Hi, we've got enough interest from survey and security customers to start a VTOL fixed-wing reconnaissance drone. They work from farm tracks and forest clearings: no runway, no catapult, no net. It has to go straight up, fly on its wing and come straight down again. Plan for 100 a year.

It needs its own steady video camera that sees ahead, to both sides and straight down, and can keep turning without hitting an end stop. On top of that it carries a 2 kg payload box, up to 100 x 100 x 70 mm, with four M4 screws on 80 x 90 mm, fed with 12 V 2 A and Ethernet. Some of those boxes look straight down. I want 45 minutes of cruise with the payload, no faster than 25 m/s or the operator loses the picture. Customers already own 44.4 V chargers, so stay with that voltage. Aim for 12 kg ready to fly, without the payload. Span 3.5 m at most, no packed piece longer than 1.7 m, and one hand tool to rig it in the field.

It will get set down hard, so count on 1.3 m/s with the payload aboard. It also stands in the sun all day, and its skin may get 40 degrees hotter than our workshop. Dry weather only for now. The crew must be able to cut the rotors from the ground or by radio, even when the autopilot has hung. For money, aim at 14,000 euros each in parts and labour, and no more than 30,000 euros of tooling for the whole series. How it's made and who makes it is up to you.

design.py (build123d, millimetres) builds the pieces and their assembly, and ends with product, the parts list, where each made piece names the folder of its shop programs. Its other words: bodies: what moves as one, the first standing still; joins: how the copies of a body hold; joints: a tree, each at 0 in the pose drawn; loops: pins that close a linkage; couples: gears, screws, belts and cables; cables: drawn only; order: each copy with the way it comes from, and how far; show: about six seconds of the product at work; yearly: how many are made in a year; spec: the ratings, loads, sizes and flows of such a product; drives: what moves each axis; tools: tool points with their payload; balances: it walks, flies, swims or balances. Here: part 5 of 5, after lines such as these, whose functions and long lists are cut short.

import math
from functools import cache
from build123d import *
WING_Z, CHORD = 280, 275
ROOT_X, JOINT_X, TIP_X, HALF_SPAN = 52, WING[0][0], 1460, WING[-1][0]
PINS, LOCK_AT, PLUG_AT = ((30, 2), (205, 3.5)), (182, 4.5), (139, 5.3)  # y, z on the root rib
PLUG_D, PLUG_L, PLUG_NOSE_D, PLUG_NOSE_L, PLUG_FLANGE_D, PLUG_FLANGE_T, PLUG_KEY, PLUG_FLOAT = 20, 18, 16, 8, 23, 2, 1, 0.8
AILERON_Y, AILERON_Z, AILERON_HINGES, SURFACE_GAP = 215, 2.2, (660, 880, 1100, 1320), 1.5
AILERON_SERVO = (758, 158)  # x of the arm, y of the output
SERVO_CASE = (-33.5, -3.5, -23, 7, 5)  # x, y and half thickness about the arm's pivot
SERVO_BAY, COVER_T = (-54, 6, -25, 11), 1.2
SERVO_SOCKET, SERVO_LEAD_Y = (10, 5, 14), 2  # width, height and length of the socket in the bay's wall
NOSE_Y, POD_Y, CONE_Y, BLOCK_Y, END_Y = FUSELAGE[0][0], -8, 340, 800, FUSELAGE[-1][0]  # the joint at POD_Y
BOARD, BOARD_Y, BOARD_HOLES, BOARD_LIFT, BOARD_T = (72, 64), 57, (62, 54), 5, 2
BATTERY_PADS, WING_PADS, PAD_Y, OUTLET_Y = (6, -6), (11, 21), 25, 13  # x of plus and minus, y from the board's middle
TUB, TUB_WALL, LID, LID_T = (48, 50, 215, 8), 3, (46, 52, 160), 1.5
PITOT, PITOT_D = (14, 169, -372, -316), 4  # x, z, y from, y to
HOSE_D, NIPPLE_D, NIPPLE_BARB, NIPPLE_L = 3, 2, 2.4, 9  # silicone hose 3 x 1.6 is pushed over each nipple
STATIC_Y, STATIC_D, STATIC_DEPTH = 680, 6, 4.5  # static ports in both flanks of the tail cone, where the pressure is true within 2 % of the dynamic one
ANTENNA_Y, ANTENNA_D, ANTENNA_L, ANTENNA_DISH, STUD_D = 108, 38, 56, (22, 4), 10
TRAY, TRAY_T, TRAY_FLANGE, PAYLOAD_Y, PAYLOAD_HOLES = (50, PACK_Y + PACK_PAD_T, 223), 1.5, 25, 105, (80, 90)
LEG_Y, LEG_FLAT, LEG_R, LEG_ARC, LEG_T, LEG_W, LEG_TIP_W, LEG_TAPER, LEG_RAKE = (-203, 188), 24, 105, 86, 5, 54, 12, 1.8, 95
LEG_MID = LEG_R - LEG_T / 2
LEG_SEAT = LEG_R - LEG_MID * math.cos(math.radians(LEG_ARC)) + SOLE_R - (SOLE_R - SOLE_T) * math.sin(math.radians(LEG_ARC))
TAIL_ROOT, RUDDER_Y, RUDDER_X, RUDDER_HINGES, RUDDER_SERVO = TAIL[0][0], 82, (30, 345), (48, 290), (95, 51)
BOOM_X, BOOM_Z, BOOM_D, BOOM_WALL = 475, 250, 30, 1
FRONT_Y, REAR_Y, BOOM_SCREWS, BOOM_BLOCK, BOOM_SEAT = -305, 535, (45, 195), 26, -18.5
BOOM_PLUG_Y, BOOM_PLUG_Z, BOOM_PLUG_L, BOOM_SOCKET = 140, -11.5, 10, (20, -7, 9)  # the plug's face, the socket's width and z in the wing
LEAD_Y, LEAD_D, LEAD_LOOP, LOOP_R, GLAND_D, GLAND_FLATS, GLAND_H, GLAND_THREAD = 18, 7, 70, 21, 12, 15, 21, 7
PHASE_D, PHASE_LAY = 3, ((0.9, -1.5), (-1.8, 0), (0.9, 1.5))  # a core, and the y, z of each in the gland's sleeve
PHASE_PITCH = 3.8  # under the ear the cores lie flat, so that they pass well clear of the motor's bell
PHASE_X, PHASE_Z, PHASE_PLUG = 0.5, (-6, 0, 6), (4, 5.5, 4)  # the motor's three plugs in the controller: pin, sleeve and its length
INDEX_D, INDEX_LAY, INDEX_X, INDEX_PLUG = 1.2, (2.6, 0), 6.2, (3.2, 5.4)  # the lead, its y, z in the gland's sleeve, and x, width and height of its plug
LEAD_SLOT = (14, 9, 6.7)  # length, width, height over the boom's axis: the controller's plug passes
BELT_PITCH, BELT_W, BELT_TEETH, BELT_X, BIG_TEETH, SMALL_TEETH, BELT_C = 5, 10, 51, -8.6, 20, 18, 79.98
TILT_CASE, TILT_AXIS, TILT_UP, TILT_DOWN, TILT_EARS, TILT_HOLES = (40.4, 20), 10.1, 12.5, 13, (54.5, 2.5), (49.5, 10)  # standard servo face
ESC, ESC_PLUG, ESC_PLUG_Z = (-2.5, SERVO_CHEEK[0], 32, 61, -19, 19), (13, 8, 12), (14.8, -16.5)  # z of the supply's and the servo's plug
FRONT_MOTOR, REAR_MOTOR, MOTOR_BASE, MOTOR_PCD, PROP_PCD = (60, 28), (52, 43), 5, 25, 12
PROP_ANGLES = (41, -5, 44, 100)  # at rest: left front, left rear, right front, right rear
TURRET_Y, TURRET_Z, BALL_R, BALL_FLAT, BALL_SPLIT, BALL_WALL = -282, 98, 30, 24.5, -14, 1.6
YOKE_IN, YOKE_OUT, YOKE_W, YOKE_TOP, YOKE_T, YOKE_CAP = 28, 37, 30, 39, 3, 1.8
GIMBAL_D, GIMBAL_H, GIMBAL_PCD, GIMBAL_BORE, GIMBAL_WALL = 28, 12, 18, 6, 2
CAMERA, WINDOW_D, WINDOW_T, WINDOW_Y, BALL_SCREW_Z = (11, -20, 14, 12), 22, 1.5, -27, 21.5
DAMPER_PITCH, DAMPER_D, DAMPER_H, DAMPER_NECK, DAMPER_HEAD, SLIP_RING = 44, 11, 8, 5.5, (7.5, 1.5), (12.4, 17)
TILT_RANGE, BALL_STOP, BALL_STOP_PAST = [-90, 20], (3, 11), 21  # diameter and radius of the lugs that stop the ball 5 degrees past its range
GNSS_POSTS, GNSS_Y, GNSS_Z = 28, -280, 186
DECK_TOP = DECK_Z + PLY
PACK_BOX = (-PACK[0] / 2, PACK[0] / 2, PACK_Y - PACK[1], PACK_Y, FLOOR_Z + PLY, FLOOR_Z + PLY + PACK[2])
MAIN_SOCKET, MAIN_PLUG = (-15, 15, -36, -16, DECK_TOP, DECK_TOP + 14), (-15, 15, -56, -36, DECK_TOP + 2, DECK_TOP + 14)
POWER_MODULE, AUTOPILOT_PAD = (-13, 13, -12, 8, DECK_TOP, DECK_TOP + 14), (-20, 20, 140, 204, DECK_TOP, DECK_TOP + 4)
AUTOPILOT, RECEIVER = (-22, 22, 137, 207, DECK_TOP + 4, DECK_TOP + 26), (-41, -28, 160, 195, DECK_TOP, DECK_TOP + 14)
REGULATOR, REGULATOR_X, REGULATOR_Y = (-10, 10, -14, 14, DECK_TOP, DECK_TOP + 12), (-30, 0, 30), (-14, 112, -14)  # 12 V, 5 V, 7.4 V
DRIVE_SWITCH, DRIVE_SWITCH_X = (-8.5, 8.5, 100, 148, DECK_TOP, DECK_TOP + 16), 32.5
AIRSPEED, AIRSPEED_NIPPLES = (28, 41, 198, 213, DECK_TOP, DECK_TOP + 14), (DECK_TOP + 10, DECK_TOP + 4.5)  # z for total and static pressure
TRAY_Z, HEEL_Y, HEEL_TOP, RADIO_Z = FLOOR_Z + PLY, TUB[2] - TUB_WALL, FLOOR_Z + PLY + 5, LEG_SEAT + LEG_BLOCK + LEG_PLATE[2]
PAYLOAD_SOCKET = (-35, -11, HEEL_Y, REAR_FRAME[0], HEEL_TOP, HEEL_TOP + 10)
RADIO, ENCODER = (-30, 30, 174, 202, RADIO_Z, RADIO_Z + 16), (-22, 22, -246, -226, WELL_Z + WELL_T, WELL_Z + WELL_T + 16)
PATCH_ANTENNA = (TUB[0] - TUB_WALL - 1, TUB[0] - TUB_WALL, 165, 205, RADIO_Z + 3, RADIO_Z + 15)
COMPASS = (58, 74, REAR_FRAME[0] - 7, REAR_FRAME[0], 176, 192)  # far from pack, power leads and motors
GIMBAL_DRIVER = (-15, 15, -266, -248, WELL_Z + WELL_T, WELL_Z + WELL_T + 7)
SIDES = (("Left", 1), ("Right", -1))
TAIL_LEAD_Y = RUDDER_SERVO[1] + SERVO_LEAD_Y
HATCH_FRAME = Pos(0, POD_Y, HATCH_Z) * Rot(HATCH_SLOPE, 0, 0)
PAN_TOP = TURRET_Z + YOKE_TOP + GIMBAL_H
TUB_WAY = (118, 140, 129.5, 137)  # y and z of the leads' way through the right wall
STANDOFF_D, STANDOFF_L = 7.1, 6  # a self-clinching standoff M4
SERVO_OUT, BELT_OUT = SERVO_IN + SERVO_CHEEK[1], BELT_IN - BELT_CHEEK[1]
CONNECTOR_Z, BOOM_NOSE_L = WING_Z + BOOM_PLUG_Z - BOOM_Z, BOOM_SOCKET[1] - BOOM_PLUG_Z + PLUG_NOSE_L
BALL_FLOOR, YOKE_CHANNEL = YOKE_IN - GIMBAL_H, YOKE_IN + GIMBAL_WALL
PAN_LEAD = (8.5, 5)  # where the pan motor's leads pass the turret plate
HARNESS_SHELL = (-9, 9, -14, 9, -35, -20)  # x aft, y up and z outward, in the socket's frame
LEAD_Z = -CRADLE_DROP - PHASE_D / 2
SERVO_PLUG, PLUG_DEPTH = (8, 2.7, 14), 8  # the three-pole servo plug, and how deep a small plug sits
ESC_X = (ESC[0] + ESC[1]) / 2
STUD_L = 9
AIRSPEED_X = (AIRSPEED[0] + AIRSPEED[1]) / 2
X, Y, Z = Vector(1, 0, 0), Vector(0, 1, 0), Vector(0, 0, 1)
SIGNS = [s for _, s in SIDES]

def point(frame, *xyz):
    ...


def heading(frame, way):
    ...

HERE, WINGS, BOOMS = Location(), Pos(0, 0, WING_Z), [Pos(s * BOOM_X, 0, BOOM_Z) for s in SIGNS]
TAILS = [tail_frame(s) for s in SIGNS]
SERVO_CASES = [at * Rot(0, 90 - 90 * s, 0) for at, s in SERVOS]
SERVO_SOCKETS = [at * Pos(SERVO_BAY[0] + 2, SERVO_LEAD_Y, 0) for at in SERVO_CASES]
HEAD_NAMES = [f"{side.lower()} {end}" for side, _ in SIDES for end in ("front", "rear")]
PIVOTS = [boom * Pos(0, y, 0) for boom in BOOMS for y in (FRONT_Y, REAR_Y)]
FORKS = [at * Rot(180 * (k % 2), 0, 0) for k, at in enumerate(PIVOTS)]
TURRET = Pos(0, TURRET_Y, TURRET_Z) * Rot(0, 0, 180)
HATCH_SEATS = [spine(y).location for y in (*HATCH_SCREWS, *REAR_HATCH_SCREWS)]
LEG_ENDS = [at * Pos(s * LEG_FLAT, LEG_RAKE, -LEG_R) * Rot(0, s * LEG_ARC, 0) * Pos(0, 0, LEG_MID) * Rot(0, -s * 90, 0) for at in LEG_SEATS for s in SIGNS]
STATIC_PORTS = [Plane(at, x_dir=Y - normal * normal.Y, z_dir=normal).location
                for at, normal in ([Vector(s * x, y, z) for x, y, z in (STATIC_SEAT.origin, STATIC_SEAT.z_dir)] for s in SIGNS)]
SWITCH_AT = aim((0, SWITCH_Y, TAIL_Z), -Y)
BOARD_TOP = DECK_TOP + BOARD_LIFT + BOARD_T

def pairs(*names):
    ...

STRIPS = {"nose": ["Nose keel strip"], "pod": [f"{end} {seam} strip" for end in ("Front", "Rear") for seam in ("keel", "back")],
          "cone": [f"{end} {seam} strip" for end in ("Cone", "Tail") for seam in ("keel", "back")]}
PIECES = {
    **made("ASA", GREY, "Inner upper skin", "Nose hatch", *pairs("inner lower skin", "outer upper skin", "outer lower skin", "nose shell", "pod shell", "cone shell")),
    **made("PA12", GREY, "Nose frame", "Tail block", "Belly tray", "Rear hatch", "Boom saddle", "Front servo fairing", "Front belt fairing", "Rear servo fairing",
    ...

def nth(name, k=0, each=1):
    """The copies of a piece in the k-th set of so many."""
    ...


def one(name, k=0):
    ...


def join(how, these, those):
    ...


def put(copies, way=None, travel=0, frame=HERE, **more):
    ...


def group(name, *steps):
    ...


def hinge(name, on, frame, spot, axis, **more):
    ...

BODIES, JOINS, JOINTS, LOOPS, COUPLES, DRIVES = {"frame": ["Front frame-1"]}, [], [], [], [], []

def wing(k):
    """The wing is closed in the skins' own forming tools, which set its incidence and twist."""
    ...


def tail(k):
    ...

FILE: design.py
def fuselage():
    plates, keels, frames = nth("Wing box plate", 0, 2), nth("Keel", 0, 2), ["Front frame-1", "Rear frame-1"]
    strips, ports, shoes = [one(name) for names in STRIPS.values() for name in names], ["Static port-1", "Static end port-1"], nth("Leg shoe", 0, 4)
    JOINS.extend(join("glue", plates, [*frames, "Centre sleeve-1"]) + join("glue", "Tail tube-1", ["Rear frame-1", "Tail ring-1", "Tail block-1"]) + join("glue", "Arming switch-1", "Tail block-1")
                 + join("glue", "Battery floor-1", ["Front frame-1", "Nose frame-1", "Belly tray-1"]) + join("glue", ["Patch antenna-1", "Leg plate-2"], "Belly tray-1")
                 + join("glue", keels, ["Front frame-1", "Nose frame-1", "Battery floor-1"]) + join("glue", "Pitot tube-1", ["Nose frame-1", "Left nose shell-1"])
                 + join("glue", "Leg plate-1", "Nose frame-1") + join("glue", ["Belly tray-1", "Compass-1", "Payload socket-1"], "Rear frame-1")
                 + join("press", ["Hatch insert-1", "Chock insert-1"], "Nose frame-1") + join("press", ["Hatch insert-2", *nth("Deck insert", 0, 2)], "Front frame-1")
                 + join("press", nth("Hatch insert", 1, 2), "Hatch frame-1") + join("glue", "Hatch seal-1", "Hatch frame-1") + join("press", nth("Lid insert", 0, 4), "Belly tray-1")
                 + join("glue", shoes[:2], "Leg bow-1") + join("glue", shoes[2:], "Leg bow-2"))
    for part, names in STRIPS.items():
        halves = [one(name) for name in pairs(f"{part} shell")]
        JOINS.extend(join("glue", *halves) + join("glue", [one(name) for name in names], halves))
    steps = [put("Front frame-1"), put(nth("Deck insert", 0, 2), Z, 10), put(plates, Y, 10), put("Rear frame-1", Y, 40), put(["Compass-1", "Payload socket-1"], -Y, 20),
             put("Centre sleeve-1", X, 110), put("Tail tube-1", Y, 20), put("Tail ring-1", Y, 500), put("Tail block-1", Y, 40), put("Arming switch-1", -Z, 20, SWITCH_AT), put("Battery floor-1", -Y, 150),
             group("belly", put("Belly tray-1"), put(["Patch antenna-1", "Leg plate-2"], Z, 35)), put("@belly", -Z, 70), put(keels, -Y, 30),
             group("nose", put("Nose frame-1"), put(["Leg plate-1", "Chock insert-1"], Z, 35)), put("@nose", -Y, 80),
             *(put([one("Root socket", k), one("Lock ferrule", k)], -s * X, 12) for k, s in enumerate(SIGNS))]
    # Each static port is bonded into its open shell and takes its hoses there; the hose between them is long enough for that
    for k, (side, s) in enumerate(SIDES):
        nose, pod, cone, coaming = (one(f"{side} {piece}") for piece in ("nose shell", "pod shell", "cone shell", "coaming"))
        socket, ferrule, half = one("Root socket", k), one("Lock ferrule", k), f"{side.lower()} cone"
        JOINS.extend(join("glue", [socket, ferrule], plates[k]) + join("glue", nose, ["Front frame-1", "Nose frame-1", coaming])
                     + join("glue", pod, [*frames, "Tail ring-1", "Belly tray-1", "Hatch frame-1"]) + join("glue", cone, ["Tail ring-1", "Tail block-1", ports[k]]))
        steps += [put(pod, s * X, 90), put(nose, s * X, 90), put(coaming, -s * X, 20),
                  group(half, put(cone), put(ports[k], -Z, 12, STATIC_PORTS[k])), put(f"@{half}", s * X, 50)]
        if s > 0:
            steps += [put(strips[:-2], -X, 12), put(strips[-2:], -X, 12), put("Hatch frame-1", -X, 45)]
    return [*steps, *(put(one("Hatch insert", k), Z, 12, at) for k, at in enumerate(HATCH_SEATS)), put("Hatch seal-1", Z, 10),
            put(nth("Lid insert", 0, 4), -Z, 12), put("Pitot tube-1", -Y, 45), put(nth("Leg bow", 0, 2), -Z, 10), put(nth("Leg screw", 0, 8), -Z, 25),
            *(put(shoe, Vector(0, LEG_RAKE, -LEG_MID * math.radians(LEG_ARC)).normalized(), 12, at) for shoe, at in zip(shoes, LEG_ENDS))]


def turret():
    (pan_stator, tilt_stator), (pan_rotor, tilt_rotor) = nth("Gimbal motor stator", 0, 2), nth("Gimbal motor rotor", 0, 2)
    yoke, ball, cap, outer, inner = "Turret yoke-1", "Camera ball-1", "Ball cap-1", "Turret bearing outer ring-1", "Turret bearing inner ring-1"
    plate, dampers, capsule, stem = "Turret plate-1", nth("Turret damper", 0, 4), "Slip ring stator-1", "Slip ring rotor-1"
    BODIES.update({"camera pan": [yoke, stem, "Yoke cap-1", "Yoke cap screw-1", pan_rotor, tilt_stator, outer, *nth("Yoke screw", 0, 3), *nth("Gimbal screw", 1, 3)],
                   "camera tilt": [ball, cap, *nth("Ball cap screw", 0, 2), "Camera-1", "Camera window-1", tilt_rotor, *nth("Gimbal screw", 2, 3), inner, "Turret pin-1"]})
    JOINTS.extend([hinge("camera pan", "frame", TURRET, (0, 0, YOKE_TOP), Z),  # 180 looks ahead
                   hinge("camera tilt", "camera pan", TURRET, (0, 0, 0), -X, range=TILT_RANGE)])
    DRIVES.extend({"joint": name, "by": by, "rated": 0.03, "peak": 0.08, "speed": 120, "brake": False}
                  for name, by in (("camera pan", [pan_stator, pan_rotor]), ("camera tilt", [tilt_stator, tilt_rotor])))
    JOINS.extend(join("glue", ["Camera-1", "Camera window-1"], ball) + join("glue", "Turret pin-1", cap) + join("press", "Turret pin-1", inner) + join("glue", outer, yoke)
                 + join("glue", ["Gimbal driver-1", "Video encoder-1"], "Nose frame-1") + join("snap", dampers, [plate, "Nose frame-1"])
                 + join("glue", capsule, plate) + join("glue", stem, pan_rotor))
    # The pin is pressed flush into its bearing on the bench, with the inner ring on the anvil. Both then slide in through the yoke's arm,
    # until the pin stands on the floor of its seat in the ball's cap, and are bonded
    return [group("turret", put(yoke), put([pan_stator, pan_rotor], Z, 10), put(nth("Yoke screw", 0, 3), -Z, 10),
                  group("ball", put(ball), put([tilt_stator, tilt_rotor], X, 15, TURRET), put(nth("Gimbal screw", 2, 3), -X, 35, TURRET), put("Camera-1", -X, 30, TURRET),
                        put("Camera window-1", -Y, 5, TURRET), put(cap, -X, 10, TURRET), put(nth("Ball cap screw", 0, 2), -X, 15, TURRET)),
                  put("@ball", -Z, 50), group("ball pivot", put([outer, inner]), put("Turret pin-1", X, 10, TURRET)), put("@ball pivot", -X, 25, TURRET),
                  put(nth("Gimbal screw", 1, 3), X, 15, TURRET), put("Yoke cap-1", X, 5, TURRET),
                  put("Yoke cap screw-1", X, 12, TURRET), put(plate, Z, 10), put(nth("Gimbal screw", 0, 3), Z, 10), put([capsule, stem], Z, 20), put(dampers, Z, 10)),
            put("@turret", -Z, 70), put(["Gimbal driver-1", "Video encoder-1"], Z, 20),
            put("Satellite receiver-1", Z, 10), put(nth("Receiver screw", 0, 2), Z, 12)]

def avionics():
    on_deck = ["Main socket-1", "Power module-1", "Payload regulator-1", "Autopilot regulator-1", "Servo regulator-1", *nth("Drive switch", 0, 2), "Autopilot pad-1",
               "Command receiver-1", "Airspeed sensor-1"]
    standoffs = nth("Payload standoff", 0, 4)
    JOINS.extend(join("glue", on_deck, "Avionics deck-1") + join("glue", "Autopilot-1", "Autopilot pad-1") + join("glue", "Data radio-1", "Leg plate-2")
                 + join("press", "Main plug-1", "Main socket-1") + join("tie", nth("Battery strap", 0, 2), ["Battery-1", "Battery floor-1"])
                 + join("press", standoffs, "Payload tray-1") + join("glue", ["Pack pad-1", "Payload plug-1"], "Payload tray-1") + join("glue", "Chock pad-1", "Pack chock-1"))
    return [group("deck", put("Avionics deck-1"), put(nth("Board spacer", 0, 4), Z, 10), put("Power board-1", Z, 10), put(nth("Board screw", 0, 4), -Z, 20),
                  put(nth("Board nut", 0, 4), Z, 10), put(on_deck, Z, 10), put("Autopilot-1", Z, 10)),
            put("@deck", path=[[0, -10, 0], [0, 0, 8], [0, -270, 0], [0, 0, 100]]), put(nth("Deck screw", 0, 2), Z, 12),
            *(put(one("Harness plug", k), path=[[-s * 12, 0, 0], [0, 0, 60]]) for k, s in enumerate(SIGNS)),
            put("Data radio-1", path=[[0, 0, 4], [0, -80, 0], [0, 0, -40]]),
            group("tray", put("Payload tray-1"), put(standoffs, -Z, 10), put("Payload plug-1", Z, 10), put("Pack pad-1", -Y, 10)),
            put("@tray", path=[[0, -265, 0], [0, 0, 160]]),
            group("lid", put("Belly lid-1"), put("Antenna-1", -Z, 20), put("Panel nut-1", Z, 20)),
            put("@lid", -Z, 25), put(nth("Lid screw", 0, 4), -Z, 10)]


ORDER = [
    *fuselage(), *tail(0), *tail(1), *turret(), *avionics(), put("Wing joiner-1", X, 460),
    *(step for k, (side, s) in enumerate(SIDES) for step in (wing(k), put(f"@{side.lower()} wing", s * X, 360), put(one("Wing lock screw", k), path=[[-s * 30, 0, 0], [0, 0, 60]]))),
    put("Battery-1", path=[[0, -82, 0], [0, 0, 160]]),
    group("chock", put("Pack chock-1"), put("Chock pad-1", Y, 10)), put("@chock", Z, 100), put("Chock screw-1", Z, 20), put("Main plug-1", -Y, 15),
    put(nth("Battery strap", 0, 2), in_place="tied"),  # they close by hook and loop
    put("Rear hatch-1", Z, 20),
    put("Nose hatch-1", Z, 100, HATCH_FRAME), *(put(one("Hatch screw", k), Z, 15, at) for k, at in enumerate(HATCH_SEATS)),
    put([one(f"{name.capitalize()} propeller") for name in HEAD_NAMES], -Z, 10), put(nth("Propeller screw", 0, 8), -Z, 15),
]


def lead(d, colour, *corners, bodies=None, radius=None):
    """A cable through these corners, each rounded to that radius, or else to three diameters."""
    spots, bodies = [Vector(p) for p in corners], bodies or ["frame"] * len(corners)
    ways = [(b - a).normalized() for a, b in zip(spots, spots[1:])]
    stops = [(bodies[0], spots[0], ways[0])]
    for body, spot, come, go in zip(bodies[1:], spots[1:], ways, ways[1:]):
        reach = max((radius or 3.05 * d) * math.tan(math.radians(come.get_angle(go)) / 2), 0.5 * d)
        stops += [(body, spot - come * reach, come), (body, spot + go * reach, go)]
    stops.append((bodies[-1], spots[-1], ways[-1]))
    return {"d": d, "finish": f"{colour} rubber", "through": [[body, point(HERE, *spot), heading(HERE, way)] for body, spot, way in stops]}


LOW, MID, HIGH, WAY_Z = DECK_TOP + 4, DECK_TOP + 8, DECK_TOP + 12, (TUB_WAY[2] + TUB_WAY[3]) / 2 + 0.25  # heights of the leads' runs
SIDE_RUN, DROP = 72, -60  # x of the runs beside the pack, and of the drop to the belly tray


def to_nose(s, z):
    """Through a side window of the front frame and on beside the pack."""
    return (s * SIDE_RUN, -22, z), (s * SIDE_RUN, -120, z - 38)


def to_radio(k, start_z=190):
    """The k-th lead's way down beside the payload, through the belly tray's wall, aft along it and into the radio's end."""
    y, x, z, end = TUB_WAY[0] + 4 + 4.5 * k, RADIO[0] - 10, RADIO[4] + 3 + 3.5 * k, RADIO[3] - 5 - 6 * k
    return (DROP, y, start_z), (DROP, y, WAY_Z), (x, y, WAY_Z), (x, end, z), (RADIO[0], end, z)


def power_leads():
    over, outlet_y, pad_y, start = POWER_MODULE[5] + 20, BOARD_Y + OUTLET_Y, BOARD_Y - PAD_Y, POWER_MODULE[2] + 4
    for x, colour in zip(BATTERY_PADS, ("red", "black")):
        yield lead(6.5, colour, (x, PACK_BOX[2], 200), (x, PACK_BOX[2] - 20, 200), (x, PACK_BOX[2] - 20, MID), (x, MAIN_PLUG[2], MID))
        yield lead(6.5, colour, (x, MAIN_SOCKET[3], MID), (x, POWER_MODULE[2], MID))
        yield lead(6.5, colour, (x, start, POWER_MODULE[5]), (x, start, over), (x, pad_y, over), (x, pad_y, BOARD_TOP))
    for x, y in zip(REGULATOR_X, REGULATOR_Y):
        yield lead(3, "red", (x, outlet_y, BOARD_TOP), (x, outlet_y, 258), (x, y, 258), (x, y, REGULATOR[5]))
    yield lead(3, "red", (0, REGULATOR_Y[1] + REGULATOR[3], LOW), (0, AUTOPILOT[2], LOW))
    for step, colour in ((0, "red"), (2.5, "black")):
        y = REGULATOR_Y[2] - step
        yield lead(2.2, colour, (REGULATOR_X[2] + REGULATOR[1], y, LOW), (54 + step, y, LOW), (54 + step, 153 + step, LOW), (AUTOPILOT[1], 153 + step, LOW))
    side, y, socket = REGULATOR_X[0] + REGULATOR[0], REGULATOR_Y[0], (PAYLOAD_SOCKET[3] - 3, PAYLOAD_SOCKET[5] - 3)
    yield lead(3, "red", (side, y + 5, LOW), (DROP, y + 5, LOW), (DROP, 90, LOW), *to_radio(0))
    yield lead(3, "red", (side, y + 5, MID), (DROP - 5, y + 5, MID), (DROP - 5, 200, MID), (DROP + 2, *socket), (PAYLOAD_SOCKET[0], *socket))
    for step, box in ((0, GIMBAL_DRIVER), (4, ENCODER)):
        z, end = MID - step, box[2] + 6
        yield lead(3, "red", (side, y - 4, z), (-SIDE_RUN, y - 4, z), to_nose(-1, z)[1], (2 - SIDE_RUN, -226, 182 - step), (-52, end, 165), (box[0], end, 165))


def signal_leads():
    yield lead(2, "grey", (AUTOPILOT[0], 168, 254), (-SIDE_RUN, 168, 254), *to_nose(-1, HIGH), (2 - SIDE_RUN, -226, 186), (-50, -253, 167), (GIMBAL_DRIVER[0], -253, 167))
    yield lead(3, "blue", (ENCODER[0], -234, 172), (-48, -234, 172), (2 - SIDE_RUN, -226, 191), *to_nose(-1, HIGH + 4)[::-1], (-SIDE_RUN, 90, HIGH + 4), *to_radio(1))
    yield lead(2, "grey", (AUTOPILOT[0], 154, MID), (DROP, 154, MID), *to_radio(2))
    y, z = PAYLOAD_SOCKET[2] + 4, PAYLOAD_SOCKET[5] - 2
    yield lead(3, "blue", (PAYLOAD_SOCKET[0], y, z), (DROP + 2, y, z), *to_radio(3, z))
    x, y = sum(COMPASS[:2]) / 2, sum(COMPASS[2:4]) / 2
    yield lead(2, "grey", (AUTOPILOT[1], 204, 254), (x, 204, 254), (x, y, 215), (x, y, COMPASS[5]))
    for step, colour in ((0, "red"), (2.2, "grey")):
        yield lead(2, colour, (AUTOPILOT[1], 168 + step, 254), (SIDE_RUN, 168 + step, 254 + step), *to_nose(1, HIGH + 4 + step), (SIDE_RUN - 2, -226, GNSS_Z + 5 + step),
                   (15.5, GNSS_Y + 15.5, GNSS_Z + 5 + step))
    yield lead(2, "grey", (POWER_MODULE[1], 4, LOW), (46, 4, LOW), (46, 150.5, MID), (AUTOPILOT[1], 150.5, MID))
    yield lead(2, "grey", (RECEIVER[1], 178, MID), (AUTOPILOT[0], 178, MID))
    yield lead(2, "grey", (AIRSPEED[0], 201, MID), (AUTOPILOT[1], 201, MID))
    inner, low = DRIVE_SWITCH_X + DRIVE_SWITCH[0], DECK_TOP + 1.5
    yield lead(2, "grey", point(SWITCH_AT, 0, 0, 17), point(SWITCH_AT, 0, 0, 27), (4.5, 880, 233.5), (6, 212, 237),  # through the tail tube
               (25, 212, low), (25, 175, low), (30, 160, low), (30, DRIVE_SWITCH[3], low))
    yield lead(2, "grey", (-36, RECEIVER[2], MID + 2.5), (-36, DRIVE_SWITCH[3], MID + 2.5))
    yield lead(2, "grey", (inner, 131, MID + 1), (-inner, 131, MID + 1))
    z = sum(PATCH_ANTENNA[4:]) / 2
    yield lead(2, "black", (0, RADIO[2], z), (0, ANTENNA_Y, z), (0, ANTENNA_Y, LEG_SEAT - LID_T + STUD_L))  # unplugged with the lid
    yield lead(2, "black", (RADIO[1], 185, z), (PATCH_ANTENNA[0], 185, z))


def hoses():
    """Each end lies over its nipple."""
    (x, z, _, end), (total, static), root = PITOT, AIRSPEED_NIPPLES, STATIC_D / 2 + 1
    sensor = lambda z: ((AIRSPEED_X, AIRSPEED[2] - 19, z), (AIRSPEED_X, AIRSPEED[2] - 1, z))
    yield lead(HOSE_D, "white", (x, end + 1, z), (x, -297, z), (42, -290, z), (SIDE_RUN - 3, -230, 184), *to_nose(1, HIGH)[::-1], (64, 30, HIGH), (64, AIRSPEED[2] - 19, total), *sensor(total))
    yield lead(HOSE_D, "white", *sensor(static)[::-1], (56, AIRSPEED[2] - 19, static), (56, 250, 232), (8, CONE_Y - 12, 203), (8, CONE_Y + 14, 205),
               *(point(STATIC_PORTS[0], -u, 0, -STATIC_DEPTH) for u in (30, root)))
    left, right = ([*(point(at, u, 0, -STATIC_DEPTH) for u in (root, 20)), (s * 12, STATIC_Y + 55, 221)] for at, s in zip(STATIC_PORTS, SIGNS))
    yield lead(HOSE_D, "white", *left, *right[::-1])


def turret_leads():
    (u, v), top, run, arm = PAN_LEAD, PAN_TOP + GIMBAL_WALL + SLIP_RING[1], YOKE_TOP - 6, YOKE_CHANNEL + 3
    level, outlet = GIMBAL_DRIVER[5] - 2, GIMBAL_DRIVER[2] + 5
    for x, colour in ((u - 0.7, "black"), (u + 0.7, "grey")):  # the pan motor's phases and its encoder
        yield lead(1.4, colour, (x, GIMBAL_DRIVER[2], level), (x, TURRET_Y + v, level), (x, TURRET_Y + v, PAN_TOP))
    for x in (-3, -1):
        yield lead(1.6, "black", (x, outlet, GIMBAL_DRIVER[5]), (x, outlet, top + 7), (x, TURRET_Y, top + 7), (x, TURRET_Y, top))
    yield lead(1.2, "blue", (2, ENCODER[2], top + 6), (2, TURRET_Y, top + 6), (2, TURRET_Y, top))
    for d, colour, step, y, end, last in ((1.6, "black", 0, -0.8, (YOKE_IN - 4, -GIMBAL_BORE / 2, 0), "camera pan"), (1.6, "black", 0, 0.8, (CAMERA[0], 0.8, 0), "camera tilt"),
                                          (1.2, "blue", 1.3, 0, (CAMERA[0], 0, -1.3), "camera tilt")):
        way = ((-step, y, YOKE_TOP), (-step, y, run - step), (arm + step, y, run - step), (arm + step, y, -step), end)
        yield lead(d, colour, *(point(TURRET, *p) for p in way), bodies=["camera pan"] * 4 + [last])


def side_leads(k):
    s, (y, z), plug = SIGNS[k], PLUG_AT, ROOT_X + PLUG_L
    on_wing = lambda *spots: [(s * a, b, WING_Z + c) for a, b, c in spots]
    under, over, pad_y = WING_Z + z + HARNESS_SHELL[2], DRIVE_SWITCH[5] + 16, BOARD_Y + PAD_Y
    for pad, x, end, colour in zip(WING_PADS, (-4, 4), (116, 110), ("red", "black")):
        spot = (s * (DRIVE_SWITCH_X + x), end)
        yield lead(5, colour, (s * pad, pad_y, BOARD_TOP), (s * pad, pad_y, over), (*spot, over), (*spot, DRIVE_SWITCH[5]))
    for d, step, x, start, colour in ((5, -5, 28, DRIVE_SWITCH[5], "red"), (5, 0, 28, DRIVE_SWITCH[5], "black"), (4, 4.5, 19.5, AUTOPILOT[5], "grey")):
        yield lead(d, colour, (s * x, y + step, start), (s * x, y + step, under))
        yield lead(d, colour, *on_wing((plug, y + step, z), (BOOM_X - BOOM_BLOCK / 2 + 1, BOOM_PLUG_Y + step, 4)))
    line = AILERON_SERVO[1] + SERVO_LEAD_Y
    for step, colour in ((1.1, "red"), (-1.1, "grey")):
        yield lead(2, colour, *on_wing((plug, y + step, 0.5), (90, y + step, 0.5), (150, line + step, AILERON_Z)), point(SERVO_SOCKETS[k], -SERVO_SOCKET[2], step, 0))
        corner = point(TAILS[k], s * 5, TAIL_LEAD_Y, step)
        yield lead(2, colour, (corner[0] + s, AUTOPILOT[3], corner[2] + 3), corner, point(TAILS[k], s * (RUDDER_SERVO[0] + SERVO_BAY[0] + 2 - SERVO_SOCKET[2]), TAIL_LEAD_Y, step))
        for j in (k, k + 2):
            yield lead(2, colour, point(SERVO_SOCKETS[j], SERVO_PLUG[2] - PLUG_DEPTH, step, 0), point(SERVO_CASES[j], SERVO_CASE[0], SERVO_LEAD_Y + step, 0))


def head_leads(k):
    fork, boom, way, z = FORKS[k], BOOMS[k // 2], 1 if k % 2 else -1, LEAD_SLOT[2]
    sleeve, plug_end, high = BOOM_SCREWS[k % 2], ESC[3] + ESC_PLUG[2], ESC_PLUG_Z[0]
    for d, colour, start, slot, tube, low, foot in ((4, "red", 0, -4.4, -7.5, -4, -6), (4, "black", 4.2, 0, 7.5, -4, 6), (2.5, "grey", 8, 4, 6, -9, 0)):
        yield lead(d, colour, *(point(fork, *p) for p in ((start, plug_end, high), (start, 116, high), (slot, 132, z), (slot, 178, z))),
                   *(point(boom, *p) for p in ((tube, sleeve + way * 25, low), (tube, sleeve - way * 10, low), (foot, BOOM_PLUG_Y + way * 3, low),
                                               (foot, BOOM_PLUG_Y + way * 3, CONNECTOR_Z - BOOM_PLUG_L))))
    for step, colour in ((1.1, "red"), (-1.1, "grey")):
        x, low = ESC_X + step, ESC_PLUG_Z[1]
        yield lead(2, colour, *(point(fork, *p) for p in ((x, ESC[3] + SERVO_PLUG[2] - PLUG_DEPTH, low), (x, BELT_C, low), (x, BELT_C, -TILT_CASE[1] / 2))))


def motor_leads(k):
    """From the controller's plugs through the gland's sleeve, loose round the pivot, and side by side under the tie into the motor."""
    fork, tilt, base = FORKS[k], f"{HEAD_NAMES[k]} tilt", (FRONT_MOTOR, REAR_MOTOR)[k % 2][0] / 2 - 2
    inside, mouth = SERVO_OUT - GLAND_THREAD, SERVO_OUT + GLAND_H
    gland, ear = Vector(point(fork, 0, LEAD_Y, 0)), Vector(point(PIVOTS[k], 0, 0, LEAD_Z))
    outward = (gland - ear).normalized()
    lay = lambda u, v: Vector(heading(fork, Vector(0, u, v)))
    row = sorted(PHASE_LAY, key=lambda spot: lay(*spot).dot(outward.cross(X)))  # the cores keep their order from gland to ear
    cores = [(PHASE_D, spot, PHASE_X, z, (row.index(spot) - 1) * PHASE_PITCH * Y) for spot, z in zip(PHASE_LAY, PHASE_Z)]
    index = (INDEX_D, INDEX_LAY, INDEX_X, 0, Vector(0, PHASE_PITCH / 2, (INDEX_D - PHASE_D) / 2))
    yield lead(LEAD_D, "black", gland + inside * X, gland + mouth * X)
    for d, (u, v), x, z, tied in cores if k % 2 else (*cores, index):
        yield lead(d, "black", *(point(fork, *p) for p in ((inside, LEAD_Y + u, v), (x, LEAD_Y + u, v), (x, ESC[2] - PHASE_PLUG[2], z))))
        wider = lay(u, v).dot(outward)  # a core that lies outside the bend at the gland takes a wider loop
        start, end, far, rim = gland + lay(u, v), ear + tied, (LEAD_LOOP + wider) * X, math.sqrt(base ** 2 - tied.Y ** 2) * X
        yield lead(d, "black", start + mouth * X, start + far, end + far, end + rim, bodies=["frame"] * 2 + [tilt] * 2, radius=LOOP_R + wider)


# Supply rails, all:
#   44 V, 72 A in hover with payload, 10 A in cruise, 175 A at most (full power from a landing pack, 39.6 V): battery with its 250 A fuse,
#       anti-spark plug (the isolator), power module, power board; 10 mm2 leads. Each side draws 86 A at most through a drive switch for 150 A,
#       which trips only on a short circuit, at 200 A. From it a red and a black 6 mm2 lead run through the root and the boom connector (120 A peak),
#       and 4 mm2 ones on to two speed controllers, each of which limits its draw to 42 A. A controller drives its rotor motor (25 A a phase in hover,
#       41 A peak) through three 60 A plugs and a loop of three loose 2.5 mm2 cores, and brakes it electrically. In front it also feeds
#       the motor's Hall index sensor (5 V) by a three-core lead, and by it parks the propeller along the span before the head swings between hanging and hover.
#   7.4 V, 8 A in each controller: its own tilt servo (5 A at stall), which holds its own encoder. Only pulses pass the connectors' small contacts.
#   7.4 V, 8 A: servo regulator, fused on the board, by a 1 mm2 pair to the autopilot's output rail. The wing looms and tail leads carry it
#       with each output's pulse to the sockets of four surface servos (1.5 A each at stall), which hold their own encoders.
#   5 V, 3 A, doubled: autopilot regulator to the autopilot, which feeds compass, command receiver, power module, satellite receiver and airspeed sensor.
#   12 V, 5 A: payload regulator to data radio, payload socket, video encoder and gimbal driver; the driver feeds the pan motor directly,
#       and the tilt motor and the camera through the slip ring and the hollow shafts.
#   Video: the camera's coaxial lead passes the slip ring to the video encoder; Ethernet leads run from there and from the payload socket to the radio,
#       which has a coaxial lead to each of its two antennas.
#   Air data: one hose from the pitot tube and one from the two static ports to the airspeed sensor.
#   Stop: the arming switch at the tail's end and the command receiver's stop channel each open both drive switches, without the autopilot.
CABLES = [*power_leads(), *signal_leads(), *hoses(), *turret_leads(), *(cable for k in range(2) for cable in side_leads(k)),
          *(cable for k in range(4) for cable in (*head_leads(k), *motor_leads(k)))]


def turning(turns):
    """Diagonal rotors turn the same way in hover."""
    return {f"{name} rotor": 360 * turns * SIGNS[k // 2] for k, name in enumerate(HEAD_NAMES)}


def tilted(front, rear):
    return {f"{name} tilt": rear if k % 2 else front for k, name in enumerate(HEAD_NAMES)}


def steered(roll, pitch):
    return {"left aileron": roll, "right aileron": -roll, "left ruddervator": pitch, "right ruddervator": pitch}


product = {
    "name": "VTOL fixed-wing reconnaissance drone",
    "yearly": 100,
    "pieces": PIECES, "bodies": BODIES, "joins": JOINS, "joints": JOINTS, "loops": LOOPS, "couples": COUPLES, "drives": DRIVES,
    "tools": [{"on": "Payload tray-1", "at": [0, PAYLOAD_Y, TRAY_Z + STANDOFF_L], "payload_kg": 2}],  # the payload rides at the centre of gravity
    "balances": True,
    "cables": CABLES,
    "order": ORDER,
    "show": [{"move": {f"{name} rotor": angle for name, angle in zip(HEAD_NAMES[::2], PROP_ANGLES[::2])}, "seconds": 0.4},  # the front propellers park along the span
             {"move": tilted(180, 0), "seconds": 1},  # the front heads swing up
             {"move": {**turning(3), "camera pan": 180}, "seconds": 1.2, "steady": True},  # hover
             {"move": {**turning(7), **tilted(90, 90), "camera tilt": -45}, "seconds": 1.6, "steady": True},  # conversion
             {"move": {**turning(10), **steered(20, -25), "camera pan": 120}, "seconds": 1.2, "steady": True},  # cruise and survey
             {"move": {**turning(13), **steered(-20, 25), "camera pan": 180, "camera tilt": -90}, "seconds": 1.2, "steady": True}],
    "spec": {"grams": 12000, "size": [2 * HALF_SPAN, None, None], "volts": 44.4},
}
